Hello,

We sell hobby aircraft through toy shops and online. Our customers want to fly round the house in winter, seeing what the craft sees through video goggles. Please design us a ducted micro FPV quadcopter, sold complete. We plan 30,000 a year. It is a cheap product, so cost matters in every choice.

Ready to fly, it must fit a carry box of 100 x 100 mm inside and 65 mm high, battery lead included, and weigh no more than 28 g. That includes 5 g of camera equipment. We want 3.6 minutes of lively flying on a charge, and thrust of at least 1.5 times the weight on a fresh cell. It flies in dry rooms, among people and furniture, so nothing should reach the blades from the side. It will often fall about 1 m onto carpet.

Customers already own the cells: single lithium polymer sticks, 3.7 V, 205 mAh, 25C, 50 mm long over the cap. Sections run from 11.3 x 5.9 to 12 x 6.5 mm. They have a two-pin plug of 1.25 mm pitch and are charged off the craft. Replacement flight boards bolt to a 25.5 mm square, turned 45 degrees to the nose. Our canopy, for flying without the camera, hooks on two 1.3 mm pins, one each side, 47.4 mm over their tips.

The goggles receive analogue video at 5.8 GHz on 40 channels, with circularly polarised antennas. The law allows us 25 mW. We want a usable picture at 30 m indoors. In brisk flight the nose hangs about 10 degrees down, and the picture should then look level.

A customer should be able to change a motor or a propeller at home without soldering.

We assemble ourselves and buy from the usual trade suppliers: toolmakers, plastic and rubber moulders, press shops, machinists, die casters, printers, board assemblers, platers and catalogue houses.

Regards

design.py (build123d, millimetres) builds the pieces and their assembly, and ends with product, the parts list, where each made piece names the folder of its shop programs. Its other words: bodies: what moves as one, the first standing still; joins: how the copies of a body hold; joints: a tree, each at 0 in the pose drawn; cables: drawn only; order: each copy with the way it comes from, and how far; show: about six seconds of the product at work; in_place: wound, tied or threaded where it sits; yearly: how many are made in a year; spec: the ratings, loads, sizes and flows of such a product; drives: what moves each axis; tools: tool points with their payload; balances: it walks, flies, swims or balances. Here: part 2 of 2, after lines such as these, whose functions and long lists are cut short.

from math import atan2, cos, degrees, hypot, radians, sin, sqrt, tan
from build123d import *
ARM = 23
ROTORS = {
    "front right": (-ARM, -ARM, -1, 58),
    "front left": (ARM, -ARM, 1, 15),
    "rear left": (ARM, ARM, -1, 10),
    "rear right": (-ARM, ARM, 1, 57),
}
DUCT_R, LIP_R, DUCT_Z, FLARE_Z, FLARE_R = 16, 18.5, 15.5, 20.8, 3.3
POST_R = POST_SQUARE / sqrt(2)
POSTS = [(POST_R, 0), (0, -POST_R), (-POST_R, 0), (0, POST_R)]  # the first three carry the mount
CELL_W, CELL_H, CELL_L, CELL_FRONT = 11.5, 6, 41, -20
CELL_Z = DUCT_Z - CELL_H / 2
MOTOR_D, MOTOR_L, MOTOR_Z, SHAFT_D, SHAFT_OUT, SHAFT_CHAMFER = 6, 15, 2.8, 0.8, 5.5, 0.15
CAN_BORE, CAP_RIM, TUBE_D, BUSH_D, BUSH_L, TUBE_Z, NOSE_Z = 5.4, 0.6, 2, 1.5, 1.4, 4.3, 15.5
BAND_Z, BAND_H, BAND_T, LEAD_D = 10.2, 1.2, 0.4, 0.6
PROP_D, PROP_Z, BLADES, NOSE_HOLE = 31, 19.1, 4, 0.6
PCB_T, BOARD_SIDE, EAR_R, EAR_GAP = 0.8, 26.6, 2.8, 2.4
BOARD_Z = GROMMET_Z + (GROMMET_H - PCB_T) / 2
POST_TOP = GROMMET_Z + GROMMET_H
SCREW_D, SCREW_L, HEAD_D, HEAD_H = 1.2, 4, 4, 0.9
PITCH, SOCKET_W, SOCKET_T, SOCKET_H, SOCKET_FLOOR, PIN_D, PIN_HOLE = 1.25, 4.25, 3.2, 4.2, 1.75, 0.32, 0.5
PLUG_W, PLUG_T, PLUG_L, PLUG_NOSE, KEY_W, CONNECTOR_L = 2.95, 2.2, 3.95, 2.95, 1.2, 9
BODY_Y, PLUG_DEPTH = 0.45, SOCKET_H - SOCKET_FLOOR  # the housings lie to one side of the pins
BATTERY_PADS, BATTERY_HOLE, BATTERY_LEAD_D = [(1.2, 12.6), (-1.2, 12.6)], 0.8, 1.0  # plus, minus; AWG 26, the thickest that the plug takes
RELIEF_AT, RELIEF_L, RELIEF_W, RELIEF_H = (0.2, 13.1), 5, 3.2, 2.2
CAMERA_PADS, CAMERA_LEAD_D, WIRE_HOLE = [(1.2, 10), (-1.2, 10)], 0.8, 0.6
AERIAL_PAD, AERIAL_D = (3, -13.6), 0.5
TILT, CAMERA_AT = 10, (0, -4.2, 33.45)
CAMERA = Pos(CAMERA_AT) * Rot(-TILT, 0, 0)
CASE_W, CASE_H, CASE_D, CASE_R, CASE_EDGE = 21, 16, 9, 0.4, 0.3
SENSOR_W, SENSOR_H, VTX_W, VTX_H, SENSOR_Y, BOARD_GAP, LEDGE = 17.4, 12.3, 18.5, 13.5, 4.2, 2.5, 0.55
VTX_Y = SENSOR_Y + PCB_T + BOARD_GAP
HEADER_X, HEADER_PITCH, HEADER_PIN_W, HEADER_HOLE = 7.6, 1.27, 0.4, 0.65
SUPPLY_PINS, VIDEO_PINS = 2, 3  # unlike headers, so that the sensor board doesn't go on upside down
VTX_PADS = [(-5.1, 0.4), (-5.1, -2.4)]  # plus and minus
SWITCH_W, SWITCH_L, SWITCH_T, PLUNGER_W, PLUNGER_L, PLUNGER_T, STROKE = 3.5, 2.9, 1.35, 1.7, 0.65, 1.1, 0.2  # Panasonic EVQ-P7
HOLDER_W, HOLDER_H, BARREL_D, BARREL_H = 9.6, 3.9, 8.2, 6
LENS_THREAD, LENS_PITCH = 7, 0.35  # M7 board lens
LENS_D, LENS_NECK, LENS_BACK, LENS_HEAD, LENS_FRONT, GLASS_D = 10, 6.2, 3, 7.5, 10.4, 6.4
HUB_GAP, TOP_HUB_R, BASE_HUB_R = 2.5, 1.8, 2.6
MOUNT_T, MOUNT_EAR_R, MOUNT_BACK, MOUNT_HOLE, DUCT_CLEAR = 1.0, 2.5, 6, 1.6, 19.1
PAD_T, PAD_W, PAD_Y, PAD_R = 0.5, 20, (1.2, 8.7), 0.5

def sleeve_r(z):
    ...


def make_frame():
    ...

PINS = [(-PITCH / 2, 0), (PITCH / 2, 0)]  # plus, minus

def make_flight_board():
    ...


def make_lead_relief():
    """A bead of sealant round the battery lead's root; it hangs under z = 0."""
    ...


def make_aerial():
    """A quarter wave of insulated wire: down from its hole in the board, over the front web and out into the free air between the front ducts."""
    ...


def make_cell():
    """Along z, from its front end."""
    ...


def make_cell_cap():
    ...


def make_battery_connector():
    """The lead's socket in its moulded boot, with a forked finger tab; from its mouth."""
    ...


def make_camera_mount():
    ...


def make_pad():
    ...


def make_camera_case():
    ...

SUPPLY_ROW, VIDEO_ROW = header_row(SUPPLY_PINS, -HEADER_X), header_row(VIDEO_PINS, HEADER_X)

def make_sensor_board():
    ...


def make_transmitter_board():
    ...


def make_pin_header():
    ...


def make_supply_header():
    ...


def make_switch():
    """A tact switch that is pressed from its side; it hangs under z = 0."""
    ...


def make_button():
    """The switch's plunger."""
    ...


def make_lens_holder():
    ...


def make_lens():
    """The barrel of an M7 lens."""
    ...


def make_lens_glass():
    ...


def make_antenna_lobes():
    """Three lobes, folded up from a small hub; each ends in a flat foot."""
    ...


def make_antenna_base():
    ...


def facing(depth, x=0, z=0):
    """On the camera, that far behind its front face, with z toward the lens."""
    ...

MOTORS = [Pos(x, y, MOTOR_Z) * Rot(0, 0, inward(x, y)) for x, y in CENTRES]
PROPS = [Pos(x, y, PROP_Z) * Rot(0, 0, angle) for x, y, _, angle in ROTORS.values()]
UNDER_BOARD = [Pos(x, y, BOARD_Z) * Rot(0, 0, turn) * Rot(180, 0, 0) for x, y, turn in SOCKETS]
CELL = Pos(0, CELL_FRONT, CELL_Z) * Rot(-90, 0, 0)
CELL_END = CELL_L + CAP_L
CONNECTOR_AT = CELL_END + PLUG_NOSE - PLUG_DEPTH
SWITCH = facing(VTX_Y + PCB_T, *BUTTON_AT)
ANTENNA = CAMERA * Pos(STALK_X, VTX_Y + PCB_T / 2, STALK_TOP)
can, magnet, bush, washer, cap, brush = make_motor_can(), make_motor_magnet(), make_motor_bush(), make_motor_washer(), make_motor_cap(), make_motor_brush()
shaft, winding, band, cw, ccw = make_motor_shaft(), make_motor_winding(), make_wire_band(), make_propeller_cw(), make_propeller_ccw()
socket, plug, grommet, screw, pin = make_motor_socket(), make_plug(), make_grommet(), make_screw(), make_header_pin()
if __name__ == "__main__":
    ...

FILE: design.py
    assembly = Compound(children=[
        make_frame(),  # Frame-1
        *[at * can for at in MOTORS],  # Motor can
        *[at * magnet for at in MOTORS],  # Motor magnet
        *[at * Pos(0, 0, z) * bush for at in MOTORS for z in (TUBE_Z, NOSE_Z - BUSH_L)],  # Motor bush
        *[at * cap for at in MOTORS[::2]],  # Green motor cap
        *[at * cap for at in MOTORS[1::2]],  # Black motor cap
        *[at * Rot(0, 0, turn) * brush for at in MOTORS for turn in (0, 180)],  # Motor brush
        *[at * shaft for at in MOTORS],  # Motor shaft
        *[at * winding for at in MOTORS],  # Motor winding
        *[at * washer for at in MOTORS],  # Motor washer
        *[at * Pos(0, 0, BAND_Z - MOTOR_Z) * band for at in MOTORS],  # Wire band
        *[at * cw for at in PROPS[::2]],  # Clockwise propeller
        *[at * ccw for at in PROPS[1::2]],  # Anticlockwise propeller
        Pos(0, 0, BOARD_Z) * make_flight_board(),  # Flight board-1
        *[at * socket for at in UNDER_BOARD],  # Motor socket
        *[at * Pos(0, 0, SOCKET_FLOOR) * plug for at in UNDER_BOARD],  # Motor plug
        Pos(*RELIEF_AT, BOARD_Z) * make_lead_relief(),  # Lead relief-1
        Pos(*AERIAL_PAD, BOARD_Z + PCB_T) * make_aerial(),  # Receiver aerial-1
        *[Pos(x, y, BOARD_Z + PCB_T / 2) * grommet for x, y in POSTS],  # Grommet
        Pos(0, 0, POST_TOP) * make_camera_mount(),  # Camera mount-1
        *[Pos(x, y, POST_TOP + (MOUNT_T if y <= 0 else 0)) * screw for x, y in POSTS],  # Screw
        CAMERA * Pos(0, sum(PAD_Y) / 2, -CASE_H / 2 - PAD_T) * make_pad(),  # Adhesive pad-1
        facing(0) * make_camera_case(),  # Camera case-1
        facing(SENSOR_Y + PCB_T) * make_sensor_board(),  # Sensor board-1
        facing(SENSOR_Y) * make_lens_holder(),  # Lens holder-1
        facing(SENSOR_Y) * make_lens(),  # Lens-1
        facing(SENSOR_Y) * make_lens_glass(),  # Lens glass-1
        facing(VTX_Y, HEADER_X) * make_pin_header(),  # Pin header-1
        *[facing(VTX_Y, x, z) * pin for x, z in VIDEO_ROW],  # Header pin
        facing(VTX_Y, -HEADER_X) * make_supply_header(),  # Supply header-1
        *[facing(VTX_Y, x, z) * pin for x, z in SUPPLY_ROW],  # Supply pin
        facing(VTX_Y + PCB_T) * make_transmitter_board(),  # Transmitter board-1
        SWITCH * make_switch(),  # Channel switch-1
        SWITCH * make_button(),  # Channel button-1
        ANTENNA * make_antenna_base(),  # Antenna base-1
        ANTENNA * Pos(0, 0, HUB_GAP) * make_antenna_lobes(),  # Antenna lobes-1
        CELL * make_cell(),  # Cell-1
        CELL * Pos(0, 0, CELL_L) * make_cell_cap(),  # Cell cap-1
        CELL * Pos(0, BODY_Y, CELL_END + PLUG_NOSE) * Rot(180, 0, 0) * plug,  # Cell plug-1
        CELL * Pos(0, BODY_Y, CONNECTOR_AT) * make_battery_connector(),  # Battery connector-1
    ])


# ---------------------------------------------------------------- cables
def cable(d, colour, points):
    points = [Vector(p) for p in points]
    ways = [(points[min(k + 1, len(points) - 1)] - points[max(k - 1, 0)]).normalized() for k in range(len(points))]
    return {"d": d, "finish": f"{colour} plastic", "through": [["frame", [round(v, 2) for v in p], [round(v, 2) for v in way]] for p, way in zip(points, ways)]}


def on(place, *point):
    return (place * Pos(*point)).position


def twisted(points, w, turns):
    """One wire of a twisted pair: it starts w to the left of the line through the points."""
    line, count, wire = Edge.make_spline(points), round(6 * turns) + 2, []
    for t in (k / count for k in range(count + 1)):
        left = Vector(0, 0, 1).cross(line % t).normalized()
        wire.append(line @ t + left.rotate(Axis((0, 0, 0), line % t), 360 * turns * t) * w)
    return wire


def motor_leads(k):
    """Out of the window in a loop, up under the band, twisted across beneath the duct and up into the plug; the red or white one is plus."""
    sense = list(ROTORS.values())[k][2]
    r, band = sleeve_r(BAND_Z) + LEAD_D / 2 + 0.05, BAND_Z - MOTOR_Z
    leads = []
    for side, pin, colour in zip((1, -1), PINS, ("red", "blue") if sense < 0 else ("white", "black")):
        w = side * (LEAD_D / 2 + 0.02)
        way = [(1.2, 0.05), (2.9, -0.7), (4.7, 0.3), (5.1, 2.3), (r + 0.25, band - 2.2), (r, band - 0.4), (r, band + 0.6), (r + 0.03, band + BAND_H + 0.4)]
        points = [on(MOTORS[k], a, w, z) for a, z in way]
        points += twisted([on(MOTORS[k], a, b, z - MOTOR_Z) for a, b, z in SLACK[k]], w, TWISTS[k])
        points += [on(UNDER_BOARD[k], pin[0], y, SOCKET_FLOOR + PLUG_L + z) for y, z in ((1.6, 2.6), (0.2, 1.1), (0, 0))]
        leads.append(cable(LEAD_D, colour, points))
    return leads


# toward the middle, to the left of that, and height of each pair's slack
SLACK = [
    [(4.9, -1.2, 13.2), (5.2, -3.4, 13.2), (4.8, -5.6, 11.2), (6, -8.6, 9.9), (10.2, -10.2, 10), (14, -7.4, 10.6), (15.2, -1.6, 10.8), (17, 3.4, 11.4)],
    [(5, -1.2, 13.4), (5.6, -5, 14), (8.2, -8.2, 14), (12.4, -7.4, 13.2), (16.4, -5.8, 12.2)],
    [(5, 0.2, 13.3), (7.4, 1, 14), (12, 3.4, 13.2), (16.4, 5.2, 12.2)],
    [(5, 1.2, 13.4), (6, 4.6, 14), (9.6, 6.6, 14), (13, 3.6, 13.2), (14.4, -1.6, 12.4), (16.8, -5, 12)],
]
TWISTS = (2, 1, 1, 1)
BOARD_TOP = BOARD_Z + PCB_T
LEAD_END = CELL_FRONT + CONNECTOR_AT + CONNECTOR_L
battery_lead = [
    cable(BATTERY_LEAD_D, colour, [(*pad, BOARD_Z), (pad[0] + 1.1 + 0.9 * k, pad[1] + 1 + 0.4 * k, BOARD_Z - 1.1), (3.9 - 0.9 * k, POST_R - 1.6, 19.1 + 0.6 * k),
                                   (4 - 0.9 * k, POST_R + 2, 19.1 + 0.6 * k), (4.2 - k, 26, 18),
                                   (5.4 - k, LEAD_END - 6, 15.4), (7.4 - k, LEAD_END - 1, 11.8), (7 - 0.8 * k, LEAD_END + 4 - 0.6 * k, 10.4), (3, LEAD_END + 6 - k, 10.8),
                                   (k - 0.2, LEAD_END + 3.2 - 0.4 * k, CELL_Z - 0.4), (k - 0.5, LEAD_END, CELL_Z)])
    for k, (pad, colour) in enumerate(zip(BATTERY_PADS, ("white", "black")))]
cell_leads = [cable(BATTERY_LEAD_D, colour, [on(CELL, s * x, BODY_Y, z) for x, z in ((3, CELL_L), (2.4, CELL_L + 2.6), (0.9, CELL_L + 5.4), (PITCH / 2, CELL_END + PLUG_NOSE - PLUG_L))])
              for s, colour in ((-1, "red"), (1, "black"))]
camera_lead = [
    cable(CAMERA_LEAD_D, colour, [(*pad, BOARD_TOP), (pad[0] - 1.5, pad[1] - 0.3, BOARD_TOP + 1.4), on(CAMERA, -8.8, 13.2 + 1.2 * k, -7.4), on(CAMERA, -10.2 - 0.8 * k, 13.6 + 1.4 * k, -4.4 - k),
                                  on(CAMERA, -9.4, 13.6 + 0.4 * k, end[1] - 0.4), on(CAMERA, end[0] - 0.6, 11, end[1]), on(CAMERA, end[0], VTX_Y + PCB_T, end[1])])
    for k, (pad, end, colour) in enumerate(zip(CAMERA_PADS, VTX_PADS, ("red", "black")))]

MOTOR = "coreless DC motor 0615 3.7 V 4 W 60000 rpm"
SWITCH_NAME = "side tact switch EVQ-P7, 12 V 50 mA"
CELL_NAME = "LiPo cell 1S 3.7 V 205 mAh 25C/50C"
HEADER_NAME, SUPPLY_NAME = (f"pin header 1 x {pins}, pitch {HEADER_PITCH}" for pins in (VIDEO_PINS, SUPPLY_PINS))
LENS = "M7 lens 120 degrees"
FOUR = range(1, 5)
PROP_NAMES = ["Clockwise propeller-1", "Anticlockwise propeller-1", "Clockwise propeller-2", "Anticlockwise propeller-2"]
CAP_NAMES = ["Green motor cap-1", "Black motor cap-1", "Green motor cap-2", "Black motor cap-2"]
ROTATING = [[f"Motor {part}-{n}" for part in ("shaft", "winding", "washer")] for n in FOUR]
STANDING = [[f"Motor can-{n}", f"Motor magnet-{n}", CAP_NAMES[n - 1], *(f"Motor {part}-{2 * n - k}" for part in ("bush", "brush") for k in (1, 0))] for n in FOUR]
HEADER_PIN_NAMES = [f"{name}-{n + 1}" for name, pins in (("Header pin", VIDEO_PINS), ("Supply pin", SUPPLY_PINS)) for n in range(pins)]
FORWARD, CAMERA_UP = [0, -cos(radians(TILT)), sin(radians(TILT))], [0, sin(radians(TILT)), cos(radians(TILT))]
BACKWARD = [-v for v in FORWARD]


def spin(turns, seconds):
    """Each rotor's turns, in its own sense."""
    return {"move": {name: sense * 360 * n for (name, (_, _, sense, _)), n in zip(ROTORS.items(), turns)}, "seconds": seconds, "steady": True}


product = {
    "name": "Ducted micro FPV quadcopter",
    "yearly": 30000,
    "pieces": {
        "Frame": {"folder": "frame", "material": "PP", "finish": "#ecebe8 plastic"},
        "Clockwise propeller": {"folder": "propeller_cw", "material": "PA6", "finish": "#f1effb plastic"},
        "Anticlockwise propeller": {"folder": "propeller_ccw", "material": "PA6", "finish": "#f1effb plastic"},
        "Motor can": {"bought": MOTOR, "material": "steel", "finish": "nickel", "grams": 0.6},
        "Motor magnet": {"bought": MOTOR, "material": "neodymium", "finish": "dark grey paint", "grams": 0.65},
        "Motor bush": {"bought": MOTOR, "material": "sintered bronze", "finish": "bronze", "grams": 0.01},
        "Green motor cap": {"bought": MOTOR, "material": "PA6", "finish": "#8fd060 plastic", "grams": 0.04},
        "Black motor cap": {"bought": MOTOR, "material": "PA6", "finish": "black plastic", "grams": 0.04},
        "Motor brush": {"bought": MOTOR, "material": "phosphor bronze", "finish": "bronze", "grams": 0.003},
        "Motor shaft": {"bought": MOTOR, "material": "steel", "finish": "steel", "grams": 0.1},
        "Motor winding": {"bought": MOTOR, "material": "copper", "finish": "copper", "grams": 0.2},
        "Motor washer": {"bought": MOTOR, "material": "PTFE", "finish": "white plastic", "grams": 0.002},
        "Wire band": {"bought": "rubber band 6 x 1.2", "material": "rubber", "finish": "#f0eee8 rubber", "grams": 0.012},
        "Flight board": {"folder": "flight_board", "material": "FR4", "finish": "#12693a plastic"},
        "Motor socket": {"bought": "PicoBlade header 53047-0210, 2 pins, tails cropped", "material": "PA6", "finish": "#f3efe2 plastic", "grams": 0.06},
        "Motor plug": {"bought": "PicoBlade plug 51021-0200, 2 pins", "material": "PA6", "finish": "white plastic", "grams": 0.04},
        "Lead relief": {"bought": "neutral-cure silicone sealant, one bead", "material": "silicone", "finish": "white rubber", "grams": 0.03},
        "Receiver aerial": {"bought": "insulated wire 0.5 x 30", "material": "copper", "finish": "red plastic", "grams": 0.02},
        "Grommet": {"bought": "rubber grommet 2.4 x 3.4 x 0.8", "material": "rubber", "finish": "black rubber", "grams": 0.04},
        "Camera mount": {"folder": "camera_mount", "material": "ABS", "finish": "#17171a plastic"},
        "Screw": {"bought": "washer-head tapping screw 1.2 x 4", "material": "steel", "finish": "blackened steel", "grams": 0.08,
                  "threads": [{"male": True, "d": SCREW_D, "pitch": -0.4, "from": [0, 0, 0], "to": [0, 0, -SCREW_L]}]},
        "Adhesive pad": {"folder": "adhesive_pad", "material": "foam", "finish": "#38383c foam"},
        "Camera case": {"folder": "camera_case", "material": "ABS", "finish": "#202023 plastic"},
        "Sensor board": {"folder": "sensor_board", "material": "FR4", "finish": "black plastic"},
        "Transmitter board": {"folder": "transmitter_board", "material": "FR4", "finish": "black plastic"},
        "Lens holder": {"bought": "M7 lens holder with two pegs", "material": "ABS", "finish": "black plastic", "grams": 0.18,
                        "threads": [{"male": False, "d": LENS_THREAD, "pitch": LENS_PITCH, "from": [0, 0, BARREL_H], "to": [0, 0, 2.2]}]},
        "Lens": {"bought": LENS, "material": "PC", "finish": "black plastic", "grams": 0.45,
                 "threads": [{"male": True, "d": LENS_THREAD, "pitch": LENS_PITCH, "from": [0, 0, BARREL_H + 0.4], "to": [0, 0, LENS_BACK]}]},
        "Lens glass": {"bought": LENS, "material": "glass", "finish": "#27303a plastic", "grams": 0.09},
        "Pin header": {"bought": HEADER_NAME, "material": "PA6", "finish": "black plastic", "grams": 0.029},
        "Header pin": {"bought": HEADER_NAME, "material": "brass", "finish": "gold", "grams": 0.007},
        "Supply header": {"bought": SUPPLY_NAME, "material": "PA6", "finish": "black plastic", "grams": 0.019},
        "Supply pin": {"bought": SUPPLY_NAME, "material": "brass", "finish": "gold", "grams": 0.007},
        "Channel switch": {"bought": SWITCH_NAME, "material": "stainless steel 304", "finish": "steel", "grams": 0.03},
        "Channel button": {"bought": SWITCH_NAME, "material": "PA6", "finish": "black plastic", "grams": 0.003},
        "Antenna base": {"folder": "antenna_base", "material": "brass C260", "finish": "gold"},
        "Antenna lobes": {"folder": "antenna_lobes", "material": "brass C260", "finish": "gold"},
        "Cell": {"bought": CELL_NAME, "material": "lithium polymer", "finish": "#c9cacd plastic", "grams": 4.9},
        "Cell cap": {"bought": CELL_NAME, "material": "ABS", "finish": "black plastic", "grams": 0.36},
        "Cell plug": {"bought": CELL_NAME, "material": "PA6", "finish": "white plastic", "grams": 0.04},
        "Battery connector": {"bought": "PicoBlade socket 51047-0200, 2 pins, with boot", "material": "PA6", "finish": "#f3efe2 plastic", "grams": 0.2},
    },
    "bodies": {"frame": ["Frame-1"], **{f"{name} rotor": [*parts, prop] for name, parts, prop in zip(ROTORS, ROTATING, PROP_NAMES)}, "button": ["Channel button-1"]},
    "joins": [
        *[[f"Motor can-{n}", "Frame-1", "press"] for n in FOUR],  # on the ribs
        *[[prop, f"Motor shaft-{n}", "press"] for n, prop in zip(FOUR, PROP_NAMES)],  # the nylon is conditioned first
        *[[f"Wire band-{n}", "Frame-1", "press"] for n in FOUR],  # stretched on by a third
        *[[f"Motor socket-{n}", "Flight board-1", "solder"] for n in FOUR],
        *[[f"Motor plug-{n}", f"Motor socket-{n}", "press"] for n in FOUR],  # held by the contacts and a friction lock
        *[[f"Grommet-{n}", "Flight board-1", "snap"] for n in FOUR],
        ["Receiver aerial-1", "Flight board-1", "solder"],
        ["Lead relief-1", "Flight board-1", "glue"],
        ["Adhesive pad-1", "Camera mount-1", "glue"],  # the pad is sticky on both faces
        ["Adhesive pad-1", "Camera case-1", "glue"],
        ["Lens holder-1", "Sensor board-1", "glue"],
        *[[name, board, "solder"] for name in HEADER_PIN_NAMES for board in ("Sensor board-1", "Transmitter board-1")],
        ["Channel switch-1", "Transmitter board-1", "solder"],
        ["Antenna base-1", "Transmitter board-1", "solder"],
        ["Antenna lobes-1", "Transmitter board-1", "solder"],
        ["Antenna lobes-1", "Antenna base-1", "solder"],
        ["Transmitter board-1", "Camera case-1", "snap"],  # and tight on the crush ribs
        ["Lens glass-1", "Lens-1", "glue"],
        ["Lens-1", "Lens holder-1", "glue"],  # locks the focus
        ["Cell cap-1", "Cell-1", "glue"],
        ["Cell plug-1", "Cell cap-1", "glue"],
        ["Cell-1", "Frame-1", "press"],  # slid in by hand; the tongue is drawn into it by its preload, and holds it by friction
        ["Battery connector-1", "Cell plug-1", "press"],  # plugged by hand
    ],
    "joints": [
        *[{"name": name, "type": "hinge", "on": "frame", "moves": f"{name} rotor", "at": [x, y, PROP_Z], "axis": [0, 0, 1]} for name, (x, y, *_) in ROTORS.items()],
        {"name": "channel", "type": "slide", "on": "frame", "moves": "button", "at": list(on(SWITCH, 0, SWITCH_L / 2, -SWITCH_T / 2)), "axis": CAMERA_UP, "range": [-STROKE, 0]},
    ],
    # 0.55 mN m an ampere and 1.6 ohm. Hover: 23,000 rpm, 0.35 mN m, 6 g. Full throttle: 30,000 rpm, 0.6 mN m, 1.1 A, 10 to 12 g. Stalled: 2.3 A.
    "drives": [{"joint": name, "by": [f"Motor can-{n}", f"Motor shaft-{n}"], "rated": 0.0006, "peak": 0.0012, "speed": 180000, "brake": False} for n, name in zip(FOUR, ROTORS)],
    "tools": [{"on": "Camera mount-1", "at": list(CAMERA_AT), "payload_kg": 0.005}],
    "balances": True,
    # Rails: the cell gives 3.7 V and 5.1 A (25C), in bursts 10 A (50C), through the battery lead to J5. It is charged off the craft.
    #   Hover takes 2.5 A, lively flight 3.3 A, full throttle 4.8 A, and four stalled motors 9.2 A.
    #   The battery plug has the size of the craft's cells; its catalogue gives 2.5 A at best, so it runs warm in lively flight.
    #   F1 (6.3 A) in the plus lead opens on a short circuit. The shunt R7 in the minus lead and U6 give the controller 0.25 V an ampere: its comparator
    #   ends the motors' pulses at 5.1 A, and its program stops them when one takes a stall's current, or when R1 and R2 show the cell under 3.0 V.
    #   5 V from the step-up U4, and from it 3.0 V at 70 mA from U5, for the controller U1, the receiver U2, the motion sensor U3 and U6.
    #   Cell voltage at 0.25 A from J6 through the camera lead; on the transmitter board 5 V from the step-up U4, down to a cell of 2.5 V,
    #   and from it 3.3 V at 0.16 A from U2, which goes on by the two-pin header to the sensor board.
    # Motors: front right, front left, rear left and rear right are switched by Q1 to Q4 (5 A), each through its keyed socket J1 to J4 and its own pair.
    # Sensors: the motion sensor is on the flight board; the video comes to the transmitter by the three-pin header. There is no brake, encoder or fan.
    # Stop: no button. Pulling the battery connector cuts everything; cutting the motors on loss of signal is left to the controller's program.
    "cables": [*(lead for k in range(4) for lead in motor_leads(k)), *cell_leads, *battery_lead, *camera_lead],
    "order": [
        {"put": ["Frame-1"]},
        *[{"put": standing + rotating, "from": [0, 0, 1], "travel": 25} for standing, rotating in zip(STANDING, ROTATING)],
        {"put": [f"Wire band-{n}" for n in FOUR], "from": [0, 0, -1], "travel": 14},
        {"group": "controller", "steps": [
            {"put": ["Flight board-1"]},
            {"put": [f"Motor socket-{n}" for n in FOUR], "from": [0, 0, -1], "travel": 6},  # then their tails are cropped and soldered
            {"put": ["Receiver aerial-1"], "from": [0, 0, -1], "travel": 4},
            {"put": ["Lead relief-1"], "in_place": "poured"},
            *[{"put": [f"Grommet-{n}"], "from": [x / POST_R, y / POST_R, 0], "travel": 7} for n, (x, y) in zip(FOUR, POSTS)]]},
        {"put": ["@controller"], "from": [0, 0, 1], "travel": 15},
        # the plugs come crimped on the motors' leads, and go through the sleeves and windows ahead of them
        {"put": [f"Motor plug-{n}" for n in FOUR], "from": [0, 0, -1], "travel": 20},
        {"put": ["Camera mount-1"], "from": [0, 0, 1], "travel": 10},
        {"put": [f"Screw-{n}" for n in FOUR], "from": [0, 0, 1], "travel": 12},
        {"group": "camera", "steps": [
            {"put": ["Transmitter board-1"]},
            {"put": ["Channel switch-1", "Channel button-1"], "from": BACKWARD, "travel": 5},
            {"put": ["Antenna base-1"], "from": CAMERA_UP, "travel": 8},
            {"put": ["Antenna lobes-1"], "from": CAMERA_UP, "travel": 8},
            {"put": ["Pin header-1", "Supply header-1", *HEADER_PIN_NAMES], "from": FORWARD, "travel": 6},
            {"put": ["Sensor board-1"], "from": FORWARD, "travel": 6},
            {"put": ["Lens holder-1"], "from": FORWARD, "travel": 6},
            {"put": ["Camera case-1"], "from": FORWARD, "travel": 16},
            {"put": ["Lens-1", "Lens glass-1"], "from": FORWARD, "travel": 8}]},
        {"put": ["Adhesive pad-1"], "from": CAMERA_UP, "travel": 10},
        {"put": ["@camera"], "from": CAMERA_UP, "travel": 15},
        *[{"put": [prop], "from": [0, 0, 1], "travel": 22} for prop in PROP_NAMES],
        {"put": ["Cell-1", "Cell cap-1", "Cell plug-1"], "from": [0, 1, 0], "travel": 65},
        # the connector comes on its lead, which is soldered to the board before the bead goes on
        {"put": ["Battery connector-1"], "from": [0, 1, 0], "travel": 10},
    ],
    "show": [{"light": True, "seconds": 0.5}, spin((1, 1, 1, 1), 1), spin((5, 5, 5, 5), 1.5), spin((7, 7, 9, 9), 1), spin((9, 11, 13, 11), 1), spin((13, 13, 17, 13), 1)],
    # 25 g with the cell; mean power in flight
    "spec": {"size": [2 * (ARM + LIP_R), None, None], "grams": 25, "volts": 3.7, "watts": 12, "run_hours": 0.06},
}
